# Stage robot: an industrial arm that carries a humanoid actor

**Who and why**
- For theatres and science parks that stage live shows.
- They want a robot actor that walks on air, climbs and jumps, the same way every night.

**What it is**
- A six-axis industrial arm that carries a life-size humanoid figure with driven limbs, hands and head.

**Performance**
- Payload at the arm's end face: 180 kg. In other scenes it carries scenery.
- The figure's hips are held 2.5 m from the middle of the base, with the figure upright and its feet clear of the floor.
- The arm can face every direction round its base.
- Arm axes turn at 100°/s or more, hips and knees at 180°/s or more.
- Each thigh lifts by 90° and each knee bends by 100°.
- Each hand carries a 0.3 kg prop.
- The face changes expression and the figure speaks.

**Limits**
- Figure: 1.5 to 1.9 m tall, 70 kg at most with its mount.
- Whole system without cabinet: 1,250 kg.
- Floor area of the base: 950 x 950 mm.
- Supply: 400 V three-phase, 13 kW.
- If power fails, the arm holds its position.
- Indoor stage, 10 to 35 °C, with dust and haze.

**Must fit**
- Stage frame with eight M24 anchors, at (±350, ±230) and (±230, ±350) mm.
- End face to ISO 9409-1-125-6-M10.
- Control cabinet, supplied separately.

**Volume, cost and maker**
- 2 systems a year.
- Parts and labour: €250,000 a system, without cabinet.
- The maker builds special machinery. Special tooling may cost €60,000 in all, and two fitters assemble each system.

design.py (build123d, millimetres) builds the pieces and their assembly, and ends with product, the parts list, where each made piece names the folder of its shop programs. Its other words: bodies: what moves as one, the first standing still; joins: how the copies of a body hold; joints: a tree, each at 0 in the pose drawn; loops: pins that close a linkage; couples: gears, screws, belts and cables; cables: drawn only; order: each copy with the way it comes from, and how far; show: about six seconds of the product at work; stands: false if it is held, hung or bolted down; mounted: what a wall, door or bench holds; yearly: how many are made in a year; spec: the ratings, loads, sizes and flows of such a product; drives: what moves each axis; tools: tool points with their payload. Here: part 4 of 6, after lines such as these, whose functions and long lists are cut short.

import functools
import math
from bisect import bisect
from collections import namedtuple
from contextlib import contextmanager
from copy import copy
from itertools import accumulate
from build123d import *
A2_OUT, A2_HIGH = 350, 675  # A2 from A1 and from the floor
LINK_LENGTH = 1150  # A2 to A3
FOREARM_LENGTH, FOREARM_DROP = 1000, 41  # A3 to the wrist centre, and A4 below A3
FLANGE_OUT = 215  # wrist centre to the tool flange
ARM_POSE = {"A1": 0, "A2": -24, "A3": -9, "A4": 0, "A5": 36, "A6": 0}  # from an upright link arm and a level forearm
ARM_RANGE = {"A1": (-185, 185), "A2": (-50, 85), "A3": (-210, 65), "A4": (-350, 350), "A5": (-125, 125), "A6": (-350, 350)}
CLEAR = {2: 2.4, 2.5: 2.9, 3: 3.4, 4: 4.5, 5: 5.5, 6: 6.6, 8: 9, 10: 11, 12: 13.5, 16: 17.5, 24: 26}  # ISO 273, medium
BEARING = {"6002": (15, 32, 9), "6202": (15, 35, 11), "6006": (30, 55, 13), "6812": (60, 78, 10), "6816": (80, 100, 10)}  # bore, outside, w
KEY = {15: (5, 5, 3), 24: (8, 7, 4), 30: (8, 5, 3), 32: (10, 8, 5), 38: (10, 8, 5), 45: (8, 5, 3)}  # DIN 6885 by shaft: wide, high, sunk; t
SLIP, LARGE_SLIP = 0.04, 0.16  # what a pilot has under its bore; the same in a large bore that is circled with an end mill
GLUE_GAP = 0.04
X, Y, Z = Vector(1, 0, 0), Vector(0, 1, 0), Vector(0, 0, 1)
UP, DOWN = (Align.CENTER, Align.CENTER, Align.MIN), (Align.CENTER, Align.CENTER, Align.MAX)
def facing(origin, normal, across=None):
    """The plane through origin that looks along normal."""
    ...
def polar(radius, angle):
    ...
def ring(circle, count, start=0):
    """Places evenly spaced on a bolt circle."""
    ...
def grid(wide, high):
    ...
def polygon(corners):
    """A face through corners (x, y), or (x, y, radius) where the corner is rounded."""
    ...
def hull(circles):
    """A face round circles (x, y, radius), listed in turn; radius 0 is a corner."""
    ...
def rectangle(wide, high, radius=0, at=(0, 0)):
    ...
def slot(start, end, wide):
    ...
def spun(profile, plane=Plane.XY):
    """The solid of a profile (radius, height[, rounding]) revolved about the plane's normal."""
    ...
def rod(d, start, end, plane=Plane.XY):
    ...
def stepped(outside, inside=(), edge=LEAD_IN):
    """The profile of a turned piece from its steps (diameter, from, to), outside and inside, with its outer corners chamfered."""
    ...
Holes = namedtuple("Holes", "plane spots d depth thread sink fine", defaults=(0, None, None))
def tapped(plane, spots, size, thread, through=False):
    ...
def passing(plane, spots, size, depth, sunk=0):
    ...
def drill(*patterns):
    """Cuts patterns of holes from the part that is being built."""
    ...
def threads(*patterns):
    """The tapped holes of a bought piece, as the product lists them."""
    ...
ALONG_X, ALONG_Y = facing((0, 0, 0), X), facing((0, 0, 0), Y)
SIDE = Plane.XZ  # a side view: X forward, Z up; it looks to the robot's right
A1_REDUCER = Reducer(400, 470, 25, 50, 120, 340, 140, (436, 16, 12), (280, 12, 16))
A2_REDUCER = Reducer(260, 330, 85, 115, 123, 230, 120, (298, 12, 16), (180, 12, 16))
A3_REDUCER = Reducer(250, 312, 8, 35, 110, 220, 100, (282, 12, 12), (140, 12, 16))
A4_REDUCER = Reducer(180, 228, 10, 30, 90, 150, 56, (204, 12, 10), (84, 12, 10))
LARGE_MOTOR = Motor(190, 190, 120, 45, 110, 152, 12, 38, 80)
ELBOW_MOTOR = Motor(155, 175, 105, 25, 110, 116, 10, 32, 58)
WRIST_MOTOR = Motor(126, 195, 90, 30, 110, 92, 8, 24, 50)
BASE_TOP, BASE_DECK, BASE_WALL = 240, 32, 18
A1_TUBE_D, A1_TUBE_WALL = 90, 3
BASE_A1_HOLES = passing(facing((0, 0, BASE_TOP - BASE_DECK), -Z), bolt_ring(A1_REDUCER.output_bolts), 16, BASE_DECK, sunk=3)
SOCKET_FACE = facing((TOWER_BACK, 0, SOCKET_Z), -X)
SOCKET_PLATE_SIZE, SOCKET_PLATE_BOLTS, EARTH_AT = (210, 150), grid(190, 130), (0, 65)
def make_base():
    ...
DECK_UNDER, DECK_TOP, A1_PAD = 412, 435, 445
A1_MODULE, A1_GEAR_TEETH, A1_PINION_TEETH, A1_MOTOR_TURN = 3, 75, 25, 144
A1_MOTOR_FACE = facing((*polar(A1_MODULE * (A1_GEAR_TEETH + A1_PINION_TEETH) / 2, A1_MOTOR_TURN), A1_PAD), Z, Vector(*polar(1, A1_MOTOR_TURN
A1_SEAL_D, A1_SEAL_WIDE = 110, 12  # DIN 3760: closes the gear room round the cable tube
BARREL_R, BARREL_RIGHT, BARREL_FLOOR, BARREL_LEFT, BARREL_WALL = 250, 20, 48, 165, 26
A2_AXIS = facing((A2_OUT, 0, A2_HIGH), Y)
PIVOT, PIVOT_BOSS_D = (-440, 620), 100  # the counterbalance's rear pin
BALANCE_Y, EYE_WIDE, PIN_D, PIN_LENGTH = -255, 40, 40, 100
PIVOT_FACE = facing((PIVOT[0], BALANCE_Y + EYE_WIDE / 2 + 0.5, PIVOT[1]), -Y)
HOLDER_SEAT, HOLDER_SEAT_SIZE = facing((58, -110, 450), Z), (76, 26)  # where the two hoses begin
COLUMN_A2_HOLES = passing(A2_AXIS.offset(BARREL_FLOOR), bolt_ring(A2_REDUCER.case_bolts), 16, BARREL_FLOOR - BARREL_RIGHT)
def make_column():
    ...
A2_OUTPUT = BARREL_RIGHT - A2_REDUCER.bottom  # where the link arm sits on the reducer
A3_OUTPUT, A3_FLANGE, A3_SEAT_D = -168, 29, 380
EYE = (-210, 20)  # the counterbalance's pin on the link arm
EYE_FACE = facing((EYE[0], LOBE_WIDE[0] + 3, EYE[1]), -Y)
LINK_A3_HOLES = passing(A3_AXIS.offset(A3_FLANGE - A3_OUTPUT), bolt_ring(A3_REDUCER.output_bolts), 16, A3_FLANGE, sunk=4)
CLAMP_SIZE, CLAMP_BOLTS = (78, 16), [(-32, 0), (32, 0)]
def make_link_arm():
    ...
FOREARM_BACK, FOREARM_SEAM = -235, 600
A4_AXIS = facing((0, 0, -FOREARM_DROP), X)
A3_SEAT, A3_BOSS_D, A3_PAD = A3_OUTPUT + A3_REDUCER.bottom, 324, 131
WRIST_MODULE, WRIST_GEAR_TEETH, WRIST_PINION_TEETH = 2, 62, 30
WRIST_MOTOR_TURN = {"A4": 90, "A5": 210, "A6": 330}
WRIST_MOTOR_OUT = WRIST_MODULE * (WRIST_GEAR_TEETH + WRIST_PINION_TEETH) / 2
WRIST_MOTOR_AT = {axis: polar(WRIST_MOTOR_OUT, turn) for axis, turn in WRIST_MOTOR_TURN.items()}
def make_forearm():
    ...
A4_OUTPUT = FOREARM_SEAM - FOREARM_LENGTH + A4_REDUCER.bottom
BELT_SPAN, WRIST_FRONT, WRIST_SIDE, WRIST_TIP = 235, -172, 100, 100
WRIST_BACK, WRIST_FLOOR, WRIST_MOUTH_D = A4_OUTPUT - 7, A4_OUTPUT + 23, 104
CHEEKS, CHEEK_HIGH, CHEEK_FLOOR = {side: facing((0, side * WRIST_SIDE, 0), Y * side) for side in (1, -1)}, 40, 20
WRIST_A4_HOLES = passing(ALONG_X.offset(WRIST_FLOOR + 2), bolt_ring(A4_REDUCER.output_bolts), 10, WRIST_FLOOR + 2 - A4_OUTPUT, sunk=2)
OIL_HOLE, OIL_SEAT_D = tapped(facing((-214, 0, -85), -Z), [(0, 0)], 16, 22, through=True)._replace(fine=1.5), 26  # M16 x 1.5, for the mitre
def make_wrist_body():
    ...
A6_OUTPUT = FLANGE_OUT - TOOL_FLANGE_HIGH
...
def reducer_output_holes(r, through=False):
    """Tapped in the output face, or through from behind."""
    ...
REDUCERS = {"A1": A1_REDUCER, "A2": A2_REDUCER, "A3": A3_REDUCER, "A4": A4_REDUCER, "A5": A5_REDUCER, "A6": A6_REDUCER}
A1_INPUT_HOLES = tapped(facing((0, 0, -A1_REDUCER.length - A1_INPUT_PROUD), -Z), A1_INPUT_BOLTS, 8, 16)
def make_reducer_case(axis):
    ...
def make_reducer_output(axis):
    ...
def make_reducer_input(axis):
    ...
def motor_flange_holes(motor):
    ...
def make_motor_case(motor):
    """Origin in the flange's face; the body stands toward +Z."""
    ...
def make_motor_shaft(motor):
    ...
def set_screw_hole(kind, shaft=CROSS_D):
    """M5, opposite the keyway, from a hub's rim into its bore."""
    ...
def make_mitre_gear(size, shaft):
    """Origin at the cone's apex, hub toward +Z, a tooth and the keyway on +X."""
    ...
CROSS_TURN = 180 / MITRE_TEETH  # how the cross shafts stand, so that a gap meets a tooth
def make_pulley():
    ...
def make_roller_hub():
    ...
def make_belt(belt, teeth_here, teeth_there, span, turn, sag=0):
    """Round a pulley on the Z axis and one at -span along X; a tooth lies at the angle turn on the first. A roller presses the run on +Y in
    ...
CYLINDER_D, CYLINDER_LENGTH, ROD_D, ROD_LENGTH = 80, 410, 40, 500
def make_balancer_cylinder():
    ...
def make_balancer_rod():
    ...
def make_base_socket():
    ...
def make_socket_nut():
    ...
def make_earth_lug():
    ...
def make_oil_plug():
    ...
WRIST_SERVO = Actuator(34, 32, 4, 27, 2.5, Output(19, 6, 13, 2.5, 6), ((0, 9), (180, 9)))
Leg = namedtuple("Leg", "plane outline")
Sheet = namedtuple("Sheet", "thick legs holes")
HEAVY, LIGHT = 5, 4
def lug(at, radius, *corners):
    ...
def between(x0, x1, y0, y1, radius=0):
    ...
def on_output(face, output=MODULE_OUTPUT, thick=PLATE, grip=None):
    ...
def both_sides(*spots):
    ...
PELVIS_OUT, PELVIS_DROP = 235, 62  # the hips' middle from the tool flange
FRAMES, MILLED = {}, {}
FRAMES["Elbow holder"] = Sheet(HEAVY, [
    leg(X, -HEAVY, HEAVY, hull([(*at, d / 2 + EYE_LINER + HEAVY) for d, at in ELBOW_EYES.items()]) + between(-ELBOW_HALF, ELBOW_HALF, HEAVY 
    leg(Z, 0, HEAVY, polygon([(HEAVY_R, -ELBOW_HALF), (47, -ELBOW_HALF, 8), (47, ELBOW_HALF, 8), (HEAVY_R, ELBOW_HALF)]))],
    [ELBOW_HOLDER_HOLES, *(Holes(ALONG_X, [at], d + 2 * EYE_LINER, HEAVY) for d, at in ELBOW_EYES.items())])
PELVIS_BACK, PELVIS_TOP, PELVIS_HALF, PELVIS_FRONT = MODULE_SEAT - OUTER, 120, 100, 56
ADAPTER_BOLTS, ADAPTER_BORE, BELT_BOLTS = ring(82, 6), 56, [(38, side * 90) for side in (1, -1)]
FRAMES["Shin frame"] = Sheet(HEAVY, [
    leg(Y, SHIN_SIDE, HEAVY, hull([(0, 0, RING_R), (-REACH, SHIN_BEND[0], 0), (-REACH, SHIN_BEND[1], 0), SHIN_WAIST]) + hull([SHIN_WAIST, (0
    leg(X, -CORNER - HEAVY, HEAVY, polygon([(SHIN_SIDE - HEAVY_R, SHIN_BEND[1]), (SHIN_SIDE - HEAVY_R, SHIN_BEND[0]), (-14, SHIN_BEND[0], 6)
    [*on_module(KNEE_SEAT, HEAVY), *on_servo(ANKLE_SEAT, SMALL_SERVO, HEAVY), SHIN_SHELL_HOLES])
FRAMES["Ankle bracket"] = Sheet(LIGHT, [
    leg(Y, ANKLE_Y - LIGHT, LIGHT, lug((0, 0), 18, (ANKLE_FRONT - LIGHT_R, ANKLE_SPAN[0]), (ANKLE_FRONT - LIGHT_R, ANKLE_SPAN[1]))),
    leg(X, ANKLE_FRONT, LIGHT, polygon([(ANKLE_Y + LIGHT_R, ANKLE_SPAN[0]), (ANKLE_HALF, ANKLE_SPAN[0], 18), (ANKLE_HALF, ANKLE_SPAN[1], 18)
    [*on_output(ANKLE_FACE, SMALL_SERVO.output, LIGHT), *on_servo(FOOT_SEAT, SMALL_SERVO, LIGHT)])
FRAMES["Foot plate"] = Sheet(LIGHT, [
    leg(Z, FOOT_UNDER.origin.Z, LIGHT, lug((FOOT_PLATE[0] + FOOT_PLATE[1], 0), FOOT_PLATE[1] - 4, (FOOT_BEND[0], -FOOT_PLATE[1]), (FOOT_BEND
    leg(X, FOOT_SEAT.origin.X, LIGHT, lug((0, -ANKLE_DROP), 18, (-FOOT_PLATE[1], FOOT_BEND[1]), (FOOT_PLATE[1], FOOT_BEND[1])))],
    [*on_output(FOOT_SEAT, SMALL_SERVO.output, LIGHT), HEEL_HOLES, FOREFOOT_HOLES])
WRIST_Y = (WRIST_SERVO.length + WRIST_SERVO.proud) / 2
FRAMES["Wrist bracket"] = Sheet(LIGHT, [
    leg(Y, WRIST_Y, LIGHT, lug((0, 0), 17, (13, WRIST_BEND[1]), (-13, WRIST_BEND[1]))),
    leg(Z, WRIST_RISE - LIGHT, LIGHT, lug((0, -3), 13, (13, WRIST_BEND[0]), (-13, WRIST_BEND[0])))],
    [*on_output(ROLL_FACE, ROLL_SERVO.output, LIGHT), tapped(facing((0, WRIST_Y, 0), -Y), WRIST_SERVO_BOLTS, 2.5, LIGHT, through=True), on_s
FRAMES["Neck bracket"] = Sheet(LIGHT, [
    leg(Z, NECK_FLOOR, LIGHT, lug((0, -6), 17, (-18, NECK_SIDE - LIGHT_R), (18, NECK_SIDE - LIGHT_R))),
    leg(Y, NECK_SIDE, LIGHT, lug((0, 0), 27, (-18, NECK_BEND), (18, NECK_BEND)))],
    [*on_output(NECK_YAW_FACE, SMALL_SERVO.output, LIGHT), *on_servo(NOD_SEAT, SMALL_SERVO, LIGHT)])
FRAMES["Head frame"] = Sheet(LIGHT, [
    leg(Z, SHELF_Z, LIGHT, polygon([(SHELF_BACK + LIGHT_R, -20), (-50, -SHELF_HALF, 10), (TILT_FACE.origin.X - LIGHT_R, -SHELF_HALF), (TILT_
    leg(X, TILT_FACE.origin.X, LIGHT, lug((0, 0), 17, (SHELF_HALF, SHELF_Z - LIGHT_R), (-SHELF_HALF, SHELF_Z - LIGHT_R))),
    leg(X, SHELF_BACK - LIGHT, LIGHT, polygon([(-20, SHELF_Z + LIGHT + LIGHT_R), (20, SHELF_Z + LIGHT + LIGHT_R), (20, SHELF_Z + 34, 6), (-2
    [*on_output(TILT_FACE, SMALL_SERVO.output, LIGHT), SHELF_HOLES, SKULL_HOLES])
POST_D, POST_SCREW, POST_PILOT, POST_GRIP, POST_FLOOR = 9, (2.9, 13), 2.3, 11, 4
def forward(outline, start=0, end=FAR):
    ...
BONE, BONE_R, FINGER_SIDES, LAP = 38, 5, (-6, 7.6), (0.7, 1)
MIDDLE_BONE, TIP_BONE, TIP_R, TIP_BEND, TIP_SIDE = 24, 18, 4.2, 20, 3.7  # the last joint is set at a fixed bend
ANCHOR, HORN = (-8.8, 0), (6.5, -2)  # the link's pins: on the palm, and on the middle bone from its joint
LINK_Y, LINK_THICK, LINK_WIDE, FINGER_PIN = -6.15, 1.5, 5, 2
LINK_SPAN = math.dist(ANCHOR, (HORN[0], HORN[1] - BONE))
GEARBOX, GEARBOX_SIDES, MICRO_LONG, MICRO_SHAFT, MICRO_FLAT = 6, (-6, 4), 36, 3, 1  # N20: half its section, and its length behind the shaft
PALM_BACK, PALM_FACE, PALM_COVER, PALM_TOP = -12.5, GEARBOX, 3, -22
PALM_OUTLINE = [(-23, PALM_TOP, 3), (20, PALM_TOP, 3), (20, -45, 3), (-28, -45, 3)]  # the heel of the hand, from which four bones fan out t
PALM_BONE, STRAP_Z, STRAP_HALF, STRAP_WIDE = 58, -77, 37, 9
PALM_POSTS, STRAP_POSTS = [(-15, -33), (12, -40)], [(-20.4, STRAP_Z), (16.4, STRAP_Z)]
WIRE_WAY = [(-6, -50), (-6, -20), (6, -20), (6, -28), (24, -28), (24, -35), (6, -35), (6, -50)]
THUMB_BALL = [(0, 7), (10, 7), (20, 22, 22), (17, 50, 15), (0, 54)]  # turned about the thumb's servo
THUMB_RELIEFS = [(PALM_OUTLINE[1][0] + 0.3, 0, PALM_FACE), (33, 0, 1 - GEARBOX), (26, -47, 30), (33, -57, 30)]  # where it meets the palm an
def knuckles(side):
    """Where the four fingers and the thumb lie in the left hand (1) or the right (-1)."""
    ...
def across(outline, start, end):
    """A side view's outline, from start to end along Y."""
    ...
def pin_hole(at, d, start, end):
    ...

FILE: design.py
def d_shaft(more, start, end):
    return rod(MICRO_SHAFT + more, start, end, ALONG_Y) - across(rectangle(4, 4, at=(MICRO_FLAT + more / 2 + 2, 0)), start - 1, end + 1)


def palm_screws(spots, side=1):
    face = facing((PALM_FACE, 0, 0), X)
    spots = [(side * y, z) for y, z in spots]
    return Holes(face.offset(PALM_COVER), spots, CLEAR[3], PALM_COVER), Holes(face, spots, POST_PILOT, POST_GRIP + 1)


def palm_ear(side):
    return on_output(facing((0, -side * WRIST_Y, 0), -Y * side), WRIST_SERVO.output, LIGHT)


def palm_outline(side):
    return polygon([(side * y, *rest) for y, *rest in PALM_OUTLINE])


def strap_outline():
    return rectangle(2 * STRAP_HALF, STRAP_WIDE, 3, (-2, STRAP_Z))


def servo_pocket(play, open_to=0):
    return across(between(-GEARBOX, GEARBOX + play + open_to, -GEARBOX - play, MICRO_LONG + play), GEARBOX_SIDES[0] - play, GEARBOX_SIDES[1] + play)


def anchor_hole():
    return pin_hole(ANCHOR, FINGER_PIN - 0.1, GEARBOX_SIDES[0], 2)


def make_palm(side):
    bone = across(polygon([(PALM_BACK, PALM_BONE), (PALM_BACK, -GEARBOX - 2.5, 3), (0, -GEARBOX - 2.5), (0, 0), (-GEARBOX, 0), (-GEARBOX, PALM_BONE)]), *GEARBOX_SIDES)
    with BuildPart() as palm:
        add([forward(outline, PALM_BACK, PALM_FACE) for outline in (palm_outline(side), strap_outline())])
        add(across(lug((0, 0), 11, (PALM_BACK + 2, PALM_TOP - 3), (PALM_FACE - 1, PALM_TOP - 3)), *sorted((-side * WRIST_Y, -side * (WRIST_Y + LIGHT)))))
        add([place * bone for place in knuckles(side)[:4]])
        add([place * tool for place in knuckles(side)[:4] for tool in (servo_pocket(0.2, 2), anchor_hole())], mode=Mode.SUBTRACT)
        add(forward(polygon([(side * y, z) for y, z in WIRE_WAY]), -4, 10), mode=Mode.SUBTRACT)
        drill(*palm_ear(side), palm_screws(PALM_POSTS, side)[1], palm_screws(STRAP_POSTS)[1])
    return palm.part


def make_palm_strap():
    """Holds the four fingers' servos on their bones."""
    with BuildPart() as strap:
        add(forward(strap_outline(), PALM_FACE, PALM_FACE + PALM_COVER))
        fillet(strap.faces().sort_by(Axis.X)[-1].edges(), 1)
        drill(palm_screws(STRAP_POSTS)[0])
    return strap.part


def make_thumb_base(side):
    """The ball of the thumb holds its servo, and its tongue closes the wires' way in the heel of the hand."""
    place = knuckles(side)[4]
    with BuildPart() as ball:
        add(place * spun(THUMB_BALL, facing((0, sum(GEARBOX_SIDES) / 2, 0), Z, -Y * side)))
        add(place * across(polygon([(PALM_BACK, 18), (PALM_BACK, -4, 3), (-GEARBOX, -4), (-GEARBOX, 18)]), *GEARBOX_SIDES))
        add([forward(between(0, side * wide, top, -100), -30, front) for wide, top, front in THUMB_RELIEFS], mode=Mode.SUBTRACT)
        add(forward(palm_outline(side), PALM_FACE, PALM_FACE + PALM_COVER))
        add([place * servo_pocket(0.1), place * anchor_hole(), place * across(between(-3, 3, MICRO_LONG, 50), -4, 2)], mode=Mode.SUBTRACT)
        drill(palm_screws(PALM_POSTS, side)[0])
    return ball.part


def knucklebone(length, first, last, waist=3):
    """A bar with a round eye at each end."""
    return (hull([(0, 0, first), (0, -0.4 * length, waist)]) + hull([(0, -0.4 * length, waist), (0, -length, last)])).face()


def make_finger_root():
    with BuildPart() as root:
        add(across(knucklebone(BONE, BONE_R, BONE_R), LAP[1], FINGER_SIDES[1]))
        add(across(between(-10, 10, -10, 10), 0, GEARBOX_SIDES[1] + 0.4), mode=Mode.SUBTRACT)
        add([d_shaft(0.1, 0, 10), pin_hole((0, -BONE), FINGER_PIN + 0.3, 0, 10), pin_hole((0, -BONE), 4.4, 4.4, 10)], mode=Mode.SUBTRACT)
    return root.part


def make_finger_middle():
    with BuildPart() as middle:
        add([across(outline, FINGER_SIDES[0], LAP[0]) for outline in (knucklebone(MIDDLE_BONE, BONE_R, TIP_R), hull([(0, 0, BONE_R - 1), (*HORN, 3)]))])
        add([pin_hole(at, FINGER_PIN - 0.1, FINGER_SIDES[0], LAP[0]) for at in ((0, 0), HORN, (0, -MIDDLE_BONE))], mode=Mode.SUBTRACT)
    return middle.part


def make_finger_tip():
    with BuildPart() as tip:
        add(across(hull([(0, 0, TIP_R), (0, -TIP_BONE, 3)]), -4.5, TIP_SIDE))
        fillet([edge for face in tip.faces().filter_by(Axis.Y) for edge in face.edges()], 1.2)
        add([across(between(-8, 8, -TIP_R - 0.5, 8), FINGER_SIDES[0], LAP[0]), pin_hole((0, 0), FINGER_PIN + 0.1, 0, 10)], mode=Mode.SUBTRACT)
    return tip.part


FINGER_LINK = Sheet(LINK_THICK, [Leg(Plane.XY, slot((0, 0), (LINK_SPAN, 0), LINK_WIDE))], [Holes(Plane.XY.offset(LINK_THICK), [(0, 0), (LINK_SPAN, 0)], FINGER_PIN + 0.1, LINK_THICK)])
FRAMES["Finger link"] = FINGER_LINK


def make_finger_pin(d, long):
    return turned([(0, -long), (d / 2 - 0.2, -long), (d / 2, 0.5 - long), (d / 2, 0), (1.85, 0), (1.6, 0.7), (0.8, 1.2), (0, 1.3)])


def make_micro_servo():
    with BuildPart() as case:
        add(across(rectangle(2 * GEARBOX, 18, at=(0, 9 - GEARBOX)), *GEARBOX_SIDES))
        add(rod(2 * GEARBOX, 12, MICRO_LONG, Plane.XY.shift_origin((0, sum(GEARBOX_SIDES) / 2, 0))) & across(rectangle(20, 2 * MICRO_LONG), *GEARBOX_SIDES))
        add(rod(MICRO_SHAFT + 0.05, -4.05, 5, ALONG_Y), mode=Mode.SUBTRACT)
    return case.part


def make_micro_shaft():
    return rod(MICRO_SHAFT, -4, GEARBOX_SIDES[1] + 0.2, ALONG_Y) + d_shaft(0, GEARBOX_SIDES[1], FINGER_SIDES[1])


# ================================================================ the adapter: origin in the tool flange's face, Z toward the figure
ADAPTER_HIGH, ADAPTER_D, ADAPTER_PILOT = 18, 100, 6
ADAPTER_END = PELVIS_OUT + PELVIS_BACK
ADAPTER_FACE = Plane.XY.offset(ADAPTER_HIGH)
ADAPTER_FLANGE_STEPS = [(FLANGE_CENTRE - SLIP, -ADAPTER_PILOT, 0), (FLANGE_D, 0, ADAPTER_HIGH), (ADAPTER_BORE - SLIP, ADAPTER_HIGH, ADAPTER_HIGH + 4)]
ADAPTER_FLANGE_BORE = [(40, -ADAPTER_PILOT, ADAPTER_HIGH + 4)]
ADAPTER_FLANGE_HOLES = passing(ADAPTER_FACE, FLANGE_HOLES.spots, 10, ADAPTER_HIGH)
ADAPTER_COLUMN_HOLES = passing(facing((0, 0, 0), -Z), ADAPTER_BOLTS, 8, ADAPTER_HIGH, sunk=9)
ADAPTER_DOWEL_HOLE = Holes(ADAPTER_FACE, FLANGE_DOWEL_HOLE.spots, FLANGE_DOWEL - 0.03, ADAPTER_HIGH)
BRACKET_BOLTS = [polar(70, turn) for turn in (150, 210)]
ADAPTER_BRACKET_HOLES = tapped(ADAPTER_FACE, BRACKET_BOLTS, 6, ADAPTER_HIGH, through=True)
COLUMN_END_HOLES = [tapped(plane, ADAPTER_BOLTS, 8, 19) for plane in (facing((0, 0, ADAPTER_HIGH), -Z), Plane.XY.offset(ADAPTER_END))]


def make_adapter_flange():
    return turned(stepped(ADAPTER_FLANGE_STEPS, ADAPTER_FLANGE_BORE), ADAPTER_FLANGE_HOLES, ADAPTER_COLUMN_HOLES, ADAPTER_DOWEL_HOLE, ADAPTER_BRACKET_HOLES)


def make_adapter_column():
    return turned(stepped([(ADAPTER_D, ADAPTER_HIGH, ADAPTER_END)], [(ADAPTER_BORE, ADAPTER_HIGH, ADAPTER_END)], 1), *COLUMN_END_HOLES)


# Beside the flange a pierced plate carries the junction block in which the hose ends, and the coupling box that feeds the figure.
BOX, BOX_BOLTS, BOX_AT, BOX_TURN = (100, 76, 56), grid(70, 46), (-156, 132), 48
BLOCK, BLOCK_BOLTS, BLOCK_AT, HOSE_END = (76, 68, 54), grid(48, 44), (-188, 30), (-192, -18)
BRACKET_THICK, BRACKET_WINDOWS = 6, [(-92, 56, 24), (-124, 30, 26), (-112, -8, 24)]
BRACKET_FACE = ADAPTER_FACE.offset(BRACKET_THICK)
BOX_PLACE, BLOCK_PLACE, END_CLAMP_PLACE = (BRACKET_FACE.location * place for place in (Pos(*BOX_AT) * Rot(0, 0, BOX_TURN), Pos(*BLOCK_AT), Pos(*HOSE_END)))
BRACKET_HOLES = passing(BRACKET_FACE, BRACKET_BOLTS, 6, BRACKET_THICK)
BRACKET_BOX_HOLES = [passing(Plane(place * Pos(0, 0, -BRACKET_THICK) * Rot(180, 0, 0)), bolts, 5, BRACKET_THICK) for place, bolts in ((BOX_PLACE, BOX_BOLTS), (BLOCK_PLACE, BLOCK_BOLTS))]
BRACKET_CLAMP_HOLES = tapped(Plane(END_CLAMP_PLACE), CLAMP_BOLTS, 6, BRACKET_THICK, through=True)
BOX_HOLES = [tapped(facing((0, 0, 0), -Z), BOX_BOLTS, 5, 8), tapped(Plane.XY.offset(BOX[2]), grid(BOX[0] - 20, BOX[1] - 20), 5, 22)]
TERMINAL, TERMINAL_AT, TERMINAL_BOLTS = (56, 12, 10), (0, -10), [(-24, 0), (24, 0)]
BLOCK_HOLES = [tapped(facing((0, 0, 0), -Z), BLOCK_BOLTS, 5, 8), tapped(Plane.XY.offset(BLOCK[2]), both_sides((20, 22)), 5, 22), tapped(facing((*TERMINAL_AT, BLOCK[2]), Z), TERMINAL_BOLTS, 3, 8)]
TERMINAL_HOLES = passing(Plane.XY.offset(TERMINAL[2]), TERMINAL_BOLTS, 3, TERMINAL[2])
BOX_SOCKETS, BLOCK_SOCKETS = (Holes(plane, both_sides((apart, 0)), 16, 14, 14, fine=1.5) for plane, apart in ((facing((0, BOX[1] / 2, BOX[2] / 2), Y), 25), (facing((-BLOCK[0] / 2, 0, 22), -X), 17)))
BRACKET_OUTLINE = [(*BRACKET_BOLTS[1], 9), (-56, 50, 8), (-78, 132, 16), (-150, 174, 9), (-197, 121, 9), (-224, HOSE_END[1], 8), (-100, -40, 10)]
FRAMES["Hose bracket"] = Sheet(BRACKET_THICK, [Leg(ADAPTER_FACE, hull(BRACKET_OUTLINE).cut(Circle(ADAPTER_D / 2 + 3), slot(polar(FLANGE_CIRCLE / 2, 180), (0, 0), 24)).face())],
                               [BRACKET_HOLES, *BRACKET_BOX_HOLES, BRACKET_CLAMP_HOLES, *(Holes(BRACKET_FACE, [at], d, BRACKET_THICK) for *at, d in BRACKET_WINDOWS)])


def make_enclosure(size, holes):
    """A die-cast box with the seam of its lid."""
    with BuildPart() as box:
        Box(*size, align=UP)
        fillet(box.edges().filter_by(Axis.Z), 8)
        chamfer(box.faces().sort_by(Axis.Z)[-1].edges(), 2)
        with BuildSketch(Plane.XY.offset(size[2] - 10)):
            Rectangle(size[0] + 2, size[1] + 2)
            RectangleRounded(size[0] - 2, size[1] - 2, 7, mode=Mode.SUBTRACT)
        extrude(amount=1.5, mode=Mode.SUBTRACT)
        drill(*holes)
    return box.part


def make_box_plug(d, long):
    """Screws into an M16 x 1.5 socket by its fluted ring."""
    flutes = [rod(4, 0, 14, Plane.XY.shift_origin((*at, 0))) for at in ring(d + 1.5, 12)]
    return turned(stepped([(16, -12, 0), (d, 0, 14), (d - 6, 14, 18), (d - 2, 18, long - 8), (d - 12, long - 8, long)], edge=1), cuts=flutes)


def make_terminal_strip():
    with BuildPart() as strip:
        Box(*TERMINAL, align=UP)
        with Locations((0, 0, TERMINAL[2])):
            with GridLocations(5, 0, 8, 1):
                Hole(1.7, 4)
        drill(TERMINAL_HOLES)
    return strip.part


# ================================================================ the lists that the product is made from
PIECES, MAKERS, PLACES, BODIES = {}, {}, {}, {}
JOINS, JOINTS, COUPLES, LOOPS, DRIVES, CABLES = [], [], [], [], [], []
STEPS = [[]]
ORANGE, WHITE, DARK, BLACK = "#e8701a paint", "#f4f3f6 paint", "black anodised", "black plastic"


def made(name, material, finish, make, *sizes):
    PIECES[name] = {"folder": name.lower().replace(" ", "_"), "material": material, "finish": finish}
    MAKERS[name] = functools.partial(make, *sizes)
    return name


def bought(name, sold_as, make, *sizes, holes=(), **facts):
    PIECES[name] = {"bought": sold_as, **facts, **({"threads": threads(*holes)} if threads(*holes) else {})}
    MAKERS[name] = functools.partial(make, *sizes)
    return name


def copies(name):
    shape = MAKERS[name]()
    return [place * shape for place in PLACES[name]]


def numbers(vector):
    return [round(v, 6) + 0 for v in vector]


def located(where):
    return where.location if isinstance(where, Plane) else where


class Link:
    """What moves as one, with the frame in which its pieces are placed. rest is that frame with its own joint at zero."""

    def __init__(self, name, frame, rest=None, parent=None):
        self.name, self.frame, self.rest, self.parent = name, frame, rest or frame, parent
        BODIES[name] = []

    def point(self, *at):
        return numbers((self.frame * Pos(*at)).position)

    def way(self, direction):
        return numbers(((self.frame * Pos(direction)).position - self.frame.position))

    def hinge(self, name, origin, axis, angle=0, span=None):
        """The link that turns on this one about the axis through origin, and stands at angle."""
        rest = self.frame * Pos(origin)
        JOINTS.append({"name": name, "type": "hinge", "on": self.name, "moves": name, "at": self.point(origin), "axis": self.way(axis), **({"range": [end - angle for end in span]} if span else {})})
        return Link(name, rest * Location((0, 0, 0), tuple(axis), angle), rest, self)

    def spindle(self, name, plane):
        """The link, in this one's frame, that spins on it about the plane's normal."""
        self.hinge(name, plane.origin, plane.z_dir)
        return Link(name, self.frame, parent=self)

    def place(self, piece, where=Location(), frame=None):
        PLACES.setdefault(piece, []).append((frame or self.frame) * located(where))
        BODIES[self.name].append(f"{piece}-{len(PLACES[piece])}")
        return BODIES[self.name][-1]

    def put(self, names, way, travel, **more):
        STEPS[-1].append({"put": list(names), "from": self.way(way), "travel": travel, **more})

    def fit(self, piece, where=Location(), way=Z, travel=60):
        """Places a copy, which comes along way."""
        name = self.place(piece, where)
        self.put([name], way, travel)
        return name

    def screw(self, holes, size, length, where=Location(), tapping=False, bright=False):
        """Puts a screw into each of the holes of the piece that lies at where. Machine screws are class 12.9, or stainless if bright, and set with medium thread locker."""
        standard = f"TAPPING {size}x{length}" if tapping else f"ISO4762 M{size}x{length}"
        name = f"Tapping screw {size}x{length}" if tapping else f"{'Bright screw' if bright else 'Screw'} M{size}x{length}"
        piece = bought(name, standard, make_tapping_screw if tapping else make_screw, size, length, finish="stainless steel" if bright else "blackened steel")
        seat = located(where) * holes.plane.offset(-holes.sink[1] if holes.sink else 0).location
        self.put([self.place(piece, seat * Pos(x, y)) for x, y in holes.spots], Plane(seat).z_dir, length + (holes.sink[1] if holes.sink else 0) + 2)

    @contextmanager
    def group(self, name, way, travel):
        """What is put together aside, and then comes along way as one."""
        STEPS.append([])
        yield
        steps = STEPS.pop()
        STEPS[-1].append({"group": name, "steps": steps})
        self.put(["@" + name], way, travel)


def fit_by(link, names, *moves):
    """Puts copies in; the moves lead from their place outward."""
    STEPS[-1].append({"put": list(names), "path": [link.way(move) for move in moves]})


@contextmanager
def aside(link, name, *moves):
    """What is put together aside, and then comes in by several moves."""
    with link.group(name, Z, 0):
        yield
    STEPS[-1].pop()
    fit_by(link, ["@" + name], *moves)


def join(first, second, how):
    JOINS.append([first, second, how])


def couple(follower, driver, ratio, between, **more):
    COUPLES.append({"follows": follower.name, "drive": driver.name, **({"ratio": ratio} if ratio else {}), "between": list(between), **more})


def drive(link, by, rated, peak, speed, brake=False, **more):
    DRIVES.append({"joint": link.name, "by": list(by), "rated": rated, "peak": peak, "speed": speed, "brake": brake, **more})


def turn(plane, angle):
    return plane.location * Rot(0, 0, angle)


# ================================================================ the arm, from the floor out
IRON, CAST_ALLOY, ALLOY, STEEL, SHAFT_STEEL, GEAR_STEEL = "ductile iron", "aluminium A356", "aluminium 6061-T6", "steel C45", "alloy steel 42CrMo4", "case-hardening steel 16MnCr5"
# By axis: the reducer's ratio, rated torque and kilograms; at the joint rated and peak torque and degrees a second
ARM_DRIVES = {"A1": (80, 5000, 85, 5000, 12000, 123), "A2": (250, 6000, 52, 5700, 14000, 115), "A3": (240, 4500, 38, 4400, 10000, 112),
              "A4": (80, 1200, 15, 1200, 2400, 179), "A5": (80, 1000, 11, 1000, 2000, 172), "A6": (60, 700, 10, 680, 1360, 219)}
for axis, r in REDUCERS.items():
    ratio, torque, kilograms = ARM_DRIVES[axis][:3]
    unit = f"cycloidal reducer with main bearings and seals, {r.flange} x {r.length}, {ratio} to 1, {torque} N m"
    bought(f"{axis} reducer case", unit, make_reducer_case, axis, holes=[reducer_case_holes(r, axis == "A2")], material="alloy steel", finish=ORANGE, grams=400 * kilograms)
    bought(f"{axis} reducer output", unit, make_reducer_output, axis, holes=[reducer_output_holes(r, axis == "A2")], material="alloy steel", finish="grey steel", grams=565 * kilograms)
    bought(f"{axis} reducer input", unit, make_reducer_input, axis, holes=[A1_INPUT_HOLES] * (axis == "A1"), material="alloy steel", finish="bright steel", grams=35 * kilograms)
MOTORS = {"Large": (LARGE_MOTOR, "5.5 kW, 27 N m", 27), "Elbow": (ELBOW_MOTOR, "4.5 kW, 22 N m", 19), "Wrist": (WRIST_MOTOR, "2.5 kW, 10 N m", 11)}
for kind, (motor, rating, kilograms) in MOTORS.items():
    unit = f"AC servo motor {motor.square} square, 400 V, {rating}, 5000 rpm at most, with 24 V spring brake and resolver"
    bought(f"{kind} motor", unit, make_motor_case, motor, material="steel and aluminium", finish="black paint", grams=920 * kilograms)
    bought(f"{kind} motor shaft", unit, make_motor_shaft, motor, material="steel", finish="bright steel", grams=80 * kilograms)
for name in GEARS:
    made(name, GEAR_STEEL, "bright steel", make_gear, name)
for name in PULLEYS:
    made(name, "aluminium 7075-T6", "aluminium", make_rear_pulley, name)
made("Hose clamp", ALLOY, DARK, make_hose_clamp)
made("Balancer pin", SHAFT_STEEL, "blackened steel", make_balancer_pin)
made("Cross shaft", SHAFT_STEEL, "bright steel", make_keyed_shaft, CROSS_STEPS, CROSS_KEYS)
made("Bearing sleeve", ALLOY, "aluminium", make_sleeve, SLEEVE_STEPS)
made("Wrist cover", ALLOY, ORANGE, make_wrist_cover)
bought("Pulley", "timing pulley HTD 5M, 36 teeth, 25 mm belt, bore 15, keyway and set screw", make_pulley, holes=[set_screw_hole("pulley")], material="aluminium", finish="aluminium", grams=180)
bought("Wrist belt", "timing belt HTD 5M, 25 wide, endless, 650 long", make_belt, WRIST_BELT, PULLEY_TEETH, PULLEY_TEETH, BELT_SPAN, CROSS_TURN, BELT_SAG, material="rubber", finish="black rubber", grams=55, flexible=True)
unit = f"belt tension roller {ROLLER_D} x 27 on sealed bearings, eccentric hub with {ROLLER_THROW} of throw"
bought("Roller hub", unit, make_roller_hub, material="steel", finish="bright steel", grams=110)
bought("Roller", unit, make_ring, ROLLER_D, ROLLER_HUB + 0.1, 3, ROLLER_LONG, material="steel", finish="zinc steel", grams=90)
bought("Set screw", "ISO4026 M5x6", make_set_screw, 5, 6, finish="blackened steel")
bought("Rear belt", "timing belt HTD 8M, 20 wide, endless, 456 long", make_belt, REAR_BELT, SHAFT_PULLEY_TEETH, MOTOR_PULLEY_TEETH, WRIST_MOTOR_OUT, 0, material="rubber", finish="black rubber", grams=50, flexible=True)


def fit_reducer(axis, plane, case, output, spindle, case_frame, output_frame, way, travel, clock=0):
    """The three parts of a reducer, each on its link; the input stands turned by clock."""
    names = [case.place(f"{axis} reducer case", plane, case_frame), output.place(f"{axis} reducer output", plane, output_frame), spindle.place(f"{axis} reducer input", turn(plane, clock), case_frame)]
    case.put(names, way, travel)
    return names


def fit_motor(kind, plane, link, spindle, length, pinion=None, pinion_place=None, clock=0):
    """A motor with its screws, and the keyed pinion that is first put on its shaft."""
    motor = MOTORS[kind][0]
    with link.group(f"{spindle.name} unit", plane.z_dir, 130):
        names = [link.place(f"{kind} motor", plane), spindle.place(f"{kind} motor shaft", turn(plane, clock))]
        link.put(names, plane.z_dir, 100)
        if pinion:
            names.append(spindle.fit(pinion, pinion_place, -plane.z_dir, 90))
            join(names[2], names[1], "press")  # shrunk on warm, so that no force goes through the motor's bearings
    link.screw(motor_flange_holes(motor), motor.thread, length, plane)
    return names

def fit_bearing(number, plane, inner, outer, shaft, housing, way, travel, frame=None):
    """A ball bearing, its rings pressed on the shaft and into the housing (a copy, or None if that comes later)."""
    sold_as = f"ball bearing {number}-2RS, {' x '.join(map(str, BEARING[number]))}"
    grams = round(math.pi / 4 * (BEARING[number][1] ** 2 - BEARING[number][0] ** 2) * BEARING[number][2] * 0.0056)
    rings = [link.place(bought(f"Bearing {number} {ring_name}", sold_as, make_bearing_ring, number, link is outer, material="bearing steel", finish="ground steel", grams=round(grams * share)), plane, frame or outer.frame)
             for link, ring_name, share in ((inner, "inner ring", 0.3), (outer, "outer ring", 0.7))]
    outer.put(rings, way, travel)
    for ring_name, seat in zip(rings, (shaft, housing)):
        if seat:
            join(ring_name, seat, "press")
    return rings


def fit_key(link, shaft, place, middle, then=None):
    """A key in its seat; then: the way out along the shaft, where it is fitted inside a housing."""
    wide, high, _ = KEY[shaft]
    name = link.place(bought(f"Key for {shaft}", f"parallel key DIN 6885 A {wide} x {high} x {KEY_LENGTH}", make_key, shaft, material="steel C45", finish="bright steel", grams=round(wide * high * KEY_LENGTH * 0.0072)), place * Pos(0, 0, middle))
    outward = Plane(place).x_dir
    if then:
        STEPS[-1].append({"put": [name], "path": [link.way(outward * 8), link.way(then)]})
    else:
        link.put([name], outward, 20)
    return name


def fit_set_screw(link, kind, wheel_place, travel=40, frame=None, shaft=CROSS_D):
    """Into the hub that lies at wheel_place, with its tip on the shaft."""
    hole = set_screw_hole(kind).plane
    place = located(wheel_place) * hole.offset(hole.origin.X + shaft / 2 + 6).location
    STEPS[-1].append({"put": [link.place("Set screw", place, frame)], "from": numbers(Plane((frame or link.frame) * place).z_dir), "travel": travel})


def fit_spacer(link, shaft, plane, long, way, travel):
    """A ring between a hub and a bearing's inner ring."""
    d = {15: 19, 30: 36}[shaft]
    link.fit(bought(f"Spacer {shaft} x {long}", f"ground spacer ring {shaft} x {d} x {long}", make_ring, d, shaft + 0.1, 0, long, material="steel", finish="ground steel", grams=round((d * d - shaft * shaft) * long * 0.0061, 1)), plane, way, travel)


def fit_grommet(link, holder, place, hole, bore, long, lip=2):
    """A slit rubber bush that guards a cable or hose in a hole, and grips it."""
    piece = bought(f"Grommet {round(hole)}", f"slit rubber cable bush for a {round(hole)} mm hole, bore {bore}, {long} long", make_grommet, hole + 0.3, bore, long, lip, material="rubber", finish="black rubber", grams=round((hole ** 2 - bore ** 2) * (long + lip) / 1000, 1))
    join(link.fit(piece, place, Plane(located(place)).z_dir, long + 4), holder, "press")


def fit_cable_clamp(link, holder, plane, hole, grams):
    sold_as = f"split rubber cable clamp with press rings, for a bore of {hole} and {len(ARM_CABLES)} cables of 12 to 16, {CABLE_CLAMP_LONG} long"
    piece = bought(f"Cable clamp {hole}", sold_as, make_cable_clamp, hole, plane.z_dir.Z, material="rubber NBR", finish="black rubber", grams=grams)
    join(link.fit(piece, plane, plane.z_dir, CABLE_CLAMP_LONG + 4), holder, "press")


def fit_hose_clamp(link, place, length):
    clamp = link.fit("Hose clamp", place, Plane(located(place)).z_dir, 30)
    link.screw(CLAMP_HOLES, 6, length, place)
    fit_grommet(link, clamp, located(place) * facing((0, CLAMP_SIZE[1] / 2, CLAMP_AXIS), Y).location, HOSE_D + 2 * LINER, HOSE_D, CLAMP_SIZE[1])


def mitre(size, shaft):
    module, holes = MITRES[size][0], [set_screw_hole(size, shaft)]
    return bought(f"Mitre gear {size} {shaft}", f"hardened mitre gear, module {module}, {MITRE_TEETH} teeth, bore {shaft}, keyway and set screw", make_mitre_gear, size, shaft, holes=holes, material="alloy steel", finish="grey steel", grams=480 if size == "large" else 170)


def arm_drive(link, motor, **more):
    drive(link, motor[:2], *ARM_DRIVES[link.name][3:], brake=True, **more)


base = Link("base", Rot(0, 0, -90))
a1 = base.hinge("A1", (0, 0, 0), Z, ARM_POSE["A1"], ARM_RANGE["A1"])
a2 = a1.hinge("A2", (A2_OUT, 0, A2_HIGH), Y, ARM_POSE["A2"], ARM_RANGE["A2"])
a3 = a2.hinge("A3", (0, 0, LINK_LENGTH), Y, ARM_POSE["A3"], ARM_RANGE["A3"])
a4 = a3.hinge("A4", (FOREARM_LENGTH, 0, -FOREARM_DROP), X, ARM_POSE["A4"], ARM_RANGE["A4"])
a5 = a4.hinge("A5", (0, 0, 0), Y, ARM_POSE["A5"], ARM_RANGE["A5"])
a6 = a5.hinge("A6", (FLANGE_OUT, 0, 0), X, ARM_POSE["A6"], ARM_RANGE["A6"])

# ---------------------------------------------------------------- A1
foot = base.fit(made("Base", "cast iron", ORANGE, make_base))
join(tube := base.fit(made("Cable tube", "mild steel S235", "chrome", make_cable_tube), travel=300), foot, "press")
fit_cable_clamp(base, tube, facing((0, 0, A1_TUBE_ENDS[0]), -Z), TUBE_BUSH[0], 290)
with base.group("socket panel", -X, 60):
    base.fit(made("Socket plate", "aluminium 5052-H32", DARK, make_socket_plate), SOCKET_FACE, -X)
    socket_thread = {"d": SOCKET_D, "pitch": 1.5, "from": [0, 0, 0]}
    bought("Base socket", "keyed circular panel socket M32, 600 V, 40 A power and signal contacts", make_base_socket, material="zinc", finish="nickel", grams=160, threads=[{"male": True, **socket_thread, "to": [0, 0, -30]}])
    bought("Socket nut", "panel nut M32 x 1.5", make_socket_nut, material="brass", finish="nickel", grams=28, threads=[{"male": False, **socket_thread, "to": [0, 0, -6]}])
    base.put([base.place("Base socket", SOCKET_FACE.location * Pos(*at, SOCKET_PLATE_HIGH)) for at in SOCKET_AT], -X, 40)
    base.put([base.place("Socket nut", SOCKET_FACE.location * Pos(*at)) for at in SOCKET_AT], X, 40)
base.screw(SOCKET_PLATE_HOLES._replace(spots=SOCKET_PLATE_BOLTS), 6, 12, SOCKET_FACE)
earth_place = SOCKET_FACE.location * Pos(*EARTH_AT, SOCKET_PLATE_HIGH) * Rot(0, 0, 180)
base.fit(bought("Earth lug", "bare ring terminal 10 mm2, M6", make_earth_lug, material="copper", finish="tin", grams=4), earth_place, -X, 20)
base.screw(passing(Plane.XY.offset(2), [(0, 0)], 6, 2), 6, 16, earth_place)
a1_seat = facing((0, 0, BASE_TOP), -Z)
a1_input, a1_rotor = a1.spindle("A1 input", Plane.XY), a1.spindle("A1 rotor", A1_MOTOR_FACE)
a1_gear_place = Pos(0, 0, BASE_TOP + A1_REDUCER.length + A1_INPUT_PROUD - 4)
with a1.group("column", Z, 260):
    reducer = fit_reducer("A1", a1_seat, a1, base, a1_input, a1.frame, a1.rest, Z, 60)
    centre_gear = a1_input.fit("A1 centre gear", a1_gear_place)
    a1_input.screw(A1_GEAR_HOLES, 8, 30, a1_gear_place)
    with a1.group("column with seal", Z, 150):
        column = a1.fit(made("Column", IRON, ORANGE, make_column))
        seal = bought("A1 seal", f"radial shaft seal DIN 3760 A {A1_TUBE_D} x {A1_SEAL_D} x {A1_SEAL_WIDE}, NBR", make_shaft_seal, material="rubber NBR", finish="black rubber", grams=55)
        join(a1.fit(seal, Pos(0, 0, DECK_UNDER), -Z, 150), column, "press")
    a1.screw(reducer_case_holes(A1_REDUCER), 12, 45, a1_seat)
base.screw(BASE_A1_HOLES, 16, 55)
fit_grommet(base, tube, facing((0, 0, A1_TUBE_ENDS[1]), Z), *TUBE_BUSH)  # only guards the rim: the cables turn freely in it
motor = fit_motor("Large", A1_MOTOR_FACE, a1, a1_rotor, 30, "A1 pinion", A1_MOTOR_FACE.offset(-LARGE_MOTOR.shaft_length - 2))
holder = a1.fit(made("Hose holder", ALLOY, DARK, make_hose_holder), HOLDER_SEAT, Z, 100)
a1.screw(HOLDER_HOLES, 6, 20, HOLDER_SEAT)
for d, (x, z) in HOLDER_EYES.items():
    fit_grommet(a1, holder, HOLDER_SEAT.location * facing((x, CLAMP_SIZE[1] / 2, z), Y).location, d + 2 * LINER, d, CLAMP_SIZE[1])
bracket = a1.fit(made("Cable bracket", ALLOY, DARK, make_cable_bracket), CABLE_BRACKET_SEAT)
a1.screw(CABLE_BRACKET_HOLES, 6, 20, CABLE_BRACKET_SEAT)
fit_cable_clamp(a1, bracket, CABLE_BRACKET_SEAT.offset(CABLE_CLAMP_LONG), CABLE_CLAMP_BORE, 160)
couple(a1_input, a1, ARM_DRIVES["A1"][0], (reducer[2], reducer[1]), unit=True)
couple(a1_rotor, a1_input, -A1_GEAR_TEETH / A1_PINION_TEETH, (motor[2], centre_gear))
arm_drive(a1, motor)

# ---------------------------------------------------------------- A2 and the counterbalance
a2_seat = facing((0, A2_OUTPUT, 0), -Y)
a2_rotor = a1.spindle("A2 rotor", A2_AXIS)
with a1.group("link arm", -Y, 200):
    a2.fit(made("Link arm", IRON, ORANGE, make_link_arm))
    reducer = fit_reducer("A2", a2_seat, a1, a2, a2_rotor, a2.rest, a2.frame, Y, 160)
    a2.screw(reducer_output_holes(A2_REDUCER, through=True), 16, 120, a2_seat)
a1.screw(COLUMN_A2_HOLES, 16, 55)
motor = fit_motor("Large", A2_AXIS.offset(BARREL_FLOOR), a1, a2_rotor, 30)
couple(a2_rotor, a2, -ARM_DRIVES["A2"][0], (reducer[2], reducer[1]), unit=True)
arm_drive(a2, motor)


def balancer_reach(angle):
    """From the rear pin to the link arm's pin, with the link arm at this angle."""
    eye = Vector(EYE[0], 0, EYE[1]).rotate(Axis.Y, angle)
    return eye + Vector(A2_OUT - PIVOT[0], 0, A2_HIGH - PIVOT[1])


reach = balancer_reach(ARM_POSE["A2"])
strokes = [balancer_reach(angle).length - reach.length for angle in range(ARM_RANGE["A2"][0], ARM_RANGE["A2"][1] + 1)]
barrel = a1.hinge("balancer swing", (PIVOT[0], BALANCE_Y, PIVOT[1]), Y, -math.degrees(math.atan2(reach.Z, reach.X)), (-25, 12))
JOINTS.append({"name": "balancer stroke", "type": "slide", "on": barrel.name, "moves": "balancer stroke", "at": barrel.point(CYLINDER_LENGTH, 0, 0), "axis": barrel.way(X), "range": [math.floor(min(strokes)) - 1, math.ceil(max(strokes)) + 1]})
piston = Link("balancer stroke", barrel.frame * Pos(reach.length, 0, 0))
LOOPS.append({"between": [piston.name, a2.name], "at": piston.point(0, 0, 0), "axis": piston.way(Y)})
unit = "hydropneumatic counterbalance cylinder, 63 bore, 40 rod, 260 stroke, two 0.75 litre nitrogen vessels, 110 to 180 bar"
balancer = [barrel.place(bought("Balancer cylinder", unit, make_balancer_cylinder, material="steel", finish="black paint", grams=32000)),
            piston.place(bought("Balancer rod", unit, make_balancer_rod, material="steel", finish="chrome", grams=6500))]
STEPS[-1].append({"put": balancer, "path": [barrel.way(Z * -120), barrel.way(Y * -200)]})
join(a1.fit("Balancer pin", PIVOT_FACE.offset(EYE_WIDE + 1), -Y, PIN_LENGTH + 10), column, "press")
join(a2.fit("Balancer pin", EYE_FACE, -Y, PIN_LENGTH + 10), "Link arm-1", "press")

# ---------------------------------------------------------------- A3
a3_seat = facing((0, A3_OUTPUT, 0), -Y)
a3_rotor = a3.spindle("A3 rotor", ALONG_Y)
with a3.group("forearm", Y, 200):
    a3.fit(made("Forearm", CAST_ALLOY, ORANGE, make_forearm))
    reducer = fit_reducer("A3", a3_seat, a3, a2, a3_rotor, a3.frame, a3.rest, -Y, 320)
    a3.screw(reducer_case_holes(A3_REDUCER), 12, 35, a3_seat)
a2.screw(LINK_A3_HOLES, 16, 50)
motor = fit_motor("Elbow", ALONG_Y.offset(A3_PAD), a3, a3_rotor, 30)
couple(a3_rotor, a3, ARM_DRIVES["A3"][0], (reducer[2], reducer[1]), unit=True)
arm_drive(a3, motor)

# ---------------------------------------------------------------- A4, and the three shafts through the forearm
a4_seat, along_forearm = ALONG_X.offset(A4_OUTPUT), ALONG_X.offset(-FOREARM_LENGTH)
shafts = {"A4": a3.spindle("A4 shaft", A4_AXIS), "A5": a4.spindle("A5 shaft", ALONG_X), "A6": a4.spindle("A6 shaft", ALONG_X)}
shaft_places = {"A4": A4_AXIS.location, "A5": along_forearm.location, "A6": along_forearm.location}
a4_reducer = fit_reducer("A4", a4_seat, a3, a4, shafts["A4"], a4.rest, a4.frame, X, 100)
a3.screw(reducer_case_holes(A4_REDUCER), 10, 30, A4_AXIS.offset(FOREARM_LENGTH + A4_OUTPUT))
wrist_body = a4.fit(made("Wrist body", CAST_ALLOY, ORANGE, make_wrist_body), way=X)
a4.screw(WRIST_A4_HOLES, 10, 40)
a4.fit(bought("Sealing ring", "flat sealing ring DIN 7603 16 x 20 x 1.5, copper, for M16", make_ring, 20, 16.2, 0, 1.5, material="copper", finish="copper", grams=1.4), OIL_HOLE.plane, -Z, 20)
plug_thread = {"male": True, "d": OIL_HOLE.d, "pitch": OIL_HOLE.fine, "from": [0, 0, 0], "to": [0, 0, -12]}
a4.fit(bought("Oil plug", "screw plug DIN908 M16x1.5, steel, hexagon socket 8", make_oil_plug, material="steel", finish="zinc steel", grams=22, threads=[plug_thread]), OIL_HOLE.plane.offset(1.5), -Z, 20)
front_bearing = fit_bearing("6006", ALONG_X.offset(WRIST_FLOOR - BEARING["6006"][2]), shafts["A5"], a4, None, wrist_body, X, 220)
tubes, wheels = {}, {}
for axis, outer_axis, number in (("A4", None, None), ("A5", "A4", "6006"), ("A6", "A5", "6202")):
    link, where = shafts[axis], shaft_places[axis]
    with link.group(f"{axis} shaft unit", -X, 1150):
        tubes[axis] = link.fit(made(f"{axis} shaft", STEEL, "ground steel", make_wrist_shaft, axis), where)
        if number:
            fit_bearing(number, along_forearm.offset(REAR_BELT_AT.get(outer_axis, A4_GEAR_AT)), link, shafts[outer_axis], tubes[axis], wheels[outer_axis], -X, 70, a4.frame)
        if axis == "A5":
            fit_spacer(link, SHAFT_D[axis], along_forearm.offset(A5_PULLEY_HUB[1]), A4_GEAR_AT - A5_PULLEY_HUB[1], -X, 40)
            bush = bought("Shaft bush", f"turned bronze plain bearing for bonding, bore 15 E7, 21 outside, {BUSH_LONG} long", make_ring, SHAFT_BORE[axis] - GLUE_GAP, SHAFT_D["A6"] + 0.06, -BUSH_LONG, 0, material="bronze", finish="bronze", grams=35)
            join(link.fit(bush, along_forearm.offset(SHAFT_ENDS[axis][1]), X, 40), tubes[axis], "glue")
        fit_key(link, SHAFT_D[axis], where, SHAFT_KEYS[axis][0])
        wheels[axis] = link.fit(f"{axis} shaft {'pulley' if number else 'gear'}", where, -X)
        join(wheels[axis], tubes[axis], "press")
        if axis == "A4":
            with a3.group("bearing bridge", X, 780):
                bridge = a3.fit(made("Bearing bridge", ALLOY, "aluminium", make_bearing_bridge), where, X)
                fit_bearing("6812", A4_AXIS.offset(BRIDGE_ENDS[0]), link, a3, wheels[axis], bridge, -X, 30)
            fit_key(link, SHAFT_D[axis], where, SHAFT_KEYS[axis][1])
    if axis == "A5":
        fit_spacer(link, SHAFT_D[axis], ALONG_X.offset(WRIST_FLOOR), -BELT_SPAN - MITRE_BACK - WRIST_FLOOR, X, 200)
    if axis != "A4":
        fit_key(link, SHAFT_D[axis], where, SHAFT_KEYS[axis][1], X * 150)
    if axis == "A5":
        with link.group("A5 mitre gear", X, 130):
            large_driver = link.fit(mitre("large", SHAFT_D["A5"]), facing((-BELT_SPAN, 0, 0), -X), X, 130)
            fit_set_screw(link, "large", facing((-BELT_SPAN, 0, 0), -X), shaft=SHAFT_D["A5"])  # tightened on the shaft with a ball-end key, through the cheek's bore
        join(front_bearing[0], tubes["A5"], "press")
small_driver = shafts["A6"].fit(mitre("small", CROSS_D), ALONG_X.offset(-BELT_SPAN), X, 80)
fit_set_screw(shafts["A6"], "small", ALONG_X.offset(-BELT_SPAN), 140)
fit_spacer(shafts["A6"], CROSS_D, ALONG_X.offset(MITRE_BACK - BELT_SPAN), WRIST_FRONT - LID_SPIGOT + BELT_SPAN - MITRE_BACK, X, 30)
fit_spacer(shafts["A6"], CROSS_D, along_forearm.offset(FOREARM_BACK), REAR_BELT_AT["A6"] - FOREARM_BACK, -X, 30)
rear_belts = {axis: a3.place("Rear belt", turn(A4_AXIS.offset(start + (PULLEY_FACE - REAR_BELT.wide) / 2), WRIST_MOTOR_TURN[axis] + 180)) for axis, start in REAR_BELT_AT.items()}
STEPS[-1].append({"put": list(rear_belts.values()), "in_place": "wound"})
plate_place = A4_AXIS.offset(FOREARM_BACK)
a3.put([a3.place(made("Pillar", STEEL, "blackened steel", make_pillar), A4_AXIS.location * Pos(*at)) for at in PILLARS], -X, 120)
with a3.group("motor plate", -X, 60):
    plate = a3.fit(made("Motor plate", ALLOY, ORANGE, make_motor_plate), plate_place, -X)
    fit_bearing("6002", plate_place.offset(-BEARING["6002"][2]), shafts["A6"], a3, tubes["A6"], plate, X, 30)
a3.screw(PLATE_PILLAR_HOLES, 8, 110, plate_place)
a3.screw(MOTOR_PLATE_HOLES, 10, 35, plate_place)
made("Motor slide", STEEL, "blackened steel", make_motor_slide)
a3.put([a3.place("Motor slide", plate_place.location * Pos(*WRIST_MOTOR_AT[axis], SLIDE_SUNK - MOTOR_PLATE_HIGH - SLIDE_HIGH / 2) * Rot(0, over, 0)) for axis, over in (("A6", 0), ("A5", 180))], -X, 30)
a3.screw(passing(PLATE_SLIDE_HOLES.plane.offset(SLIDE_HIGH), SLIDE_BOLTS, 8, SLIDE_HIGH), 8, 25, plate_place)
wrist_motors, WRIST_MOTOR_SEATS = {}, {}
for axis, (y, z) in WRIST_MOTOR_AT.items():
    belted = axis in rear_belts
    seat = WRIST_MOTOR_SEATS[axis] = facing((FOREARM_BACK - MOTOR_PLATE_HIGH - belted * (SLIDE_HIGH - SLIDE_SUNK), y, z - FOREARM_DROP), -X, -Z if belted else Z)
    rotor = a3.spindle(f"{axis} rotor", facing(seat.origin, X))
    wheel_place = A4_AXIS.location * Pos(y, z) * Rot(0, 0, WRIST_MOTOR_TURN[axis] + 180)
    wrist_motors[axis] = fit_motor("Wrist", seat, a3, rotor, 25 if belted else 30, f"{axis} motor pulley" if belted else "A4 pinion", wheel_place, seat.x_dir.get_signed_angle(Plane(wheel_place).x_dir, seat.z_dir))
    couple(rotor, shafts[axis], None if belted else -WRIST_GEAR_TEETH / WRIST_PINION_TEETH, (wrist_motors[axis][2], wheels[axis]), **({"belt": rear_belts[axis]} if belted else {}))
couple(shafts["A4"], a4, -ARM_DRIVES["A4"][0], (a4_reducer[2], a4_reducer[1]), unit=True)


# ---------------------------------------------------------------- A5 and A6
def fit_cross_shaft(name, sleeve_piece, plane, size, meshes_in=a4):
    """A cross shaft on two bearings in its sleeve, with its mitre gear; plane lies on the wrist's middle and looks outward."""
    link, where = meshes_in.spindle(name, plane), turn(plane, CROSS_TURN)
    link.frame = a4.frame
    sleeve = a4.fit(sleeve_piece, plane.offset(WRIST_SIDE), plane.z_dir)
    shaft = f"Cross shaft-{len(PLACES.get('Cross shaft', [])) + 1}"
    fit_bearing("6002", plane.offset(CROSS_BEARINGS[1]), link, a4, shaft, sleeve, -plane.z_dir, 70)
    link.fit("Cross shaft", where, -plane.z_dir, 110)
    fit_bearing("6002", plane.offset(CROSS_BEARINGS[0]), link, a4, shaft, sleeve, -plane.z_dir, 60)
    fit_spacer(link, CROSS_D, plane.offset(MITRE_BACK), CROSS_BEARINGS[0] - MITRE_BACK, -plane.z_dir, 50)
    for middle in CROSS_KEYS:
        fit_key(link, CROSS_D, where, middle)
    wheel = link.fit(mitre(size, CROSS_D), where, -plane.z_dir, 50)
    fit_set_screw(link, size, where)
    return link, shaft, wheel, sleeve


cross = {}
for side, axis, size in ((-1, "A5", "large"), (1, "A6", "small")):
    with a4.group(f"{axis} cross shaft unit", Y * side, 120):
        cross[side] = fit_cross_shaft(f"{axis} cross shaft", "Bearing sleeve", facing((-BELT_SPAN, 0, 0), Y * side), size)
    a4.screw(COLLAR_HOLES, 6, 16, CHEEKS[side].location * Pos(-BELT_SPAN, 0))
with a4.group("wrist lid", X, 30):
    lid = a4.fit(made("Wrist lid", ALLOY, ORANGE, make_wrist_lid), ALONG_X.offset(WRIST_FRONT), X)
    fit_bearing("6002", ALONG_X.offset(WRIST_FRONT - LID_SPIGOT), shafts["A6"], a4, tubes["A6"], lid, -X, 30)
a4.screw(LID_HOLES, 5, 12, ALONG_X.offset(WRIST_FRONT))
a5_seat, a6_seat = SIDE.offset(WRIST_SIDE), ALONG_X.offset(A6_OUTPUT)
a5_input, a6_input = a5.spindle("A5 input", SIDE), a5.spindle("A6 input", ALONG_X)
a6_clock = ARM_POSE["A5"]
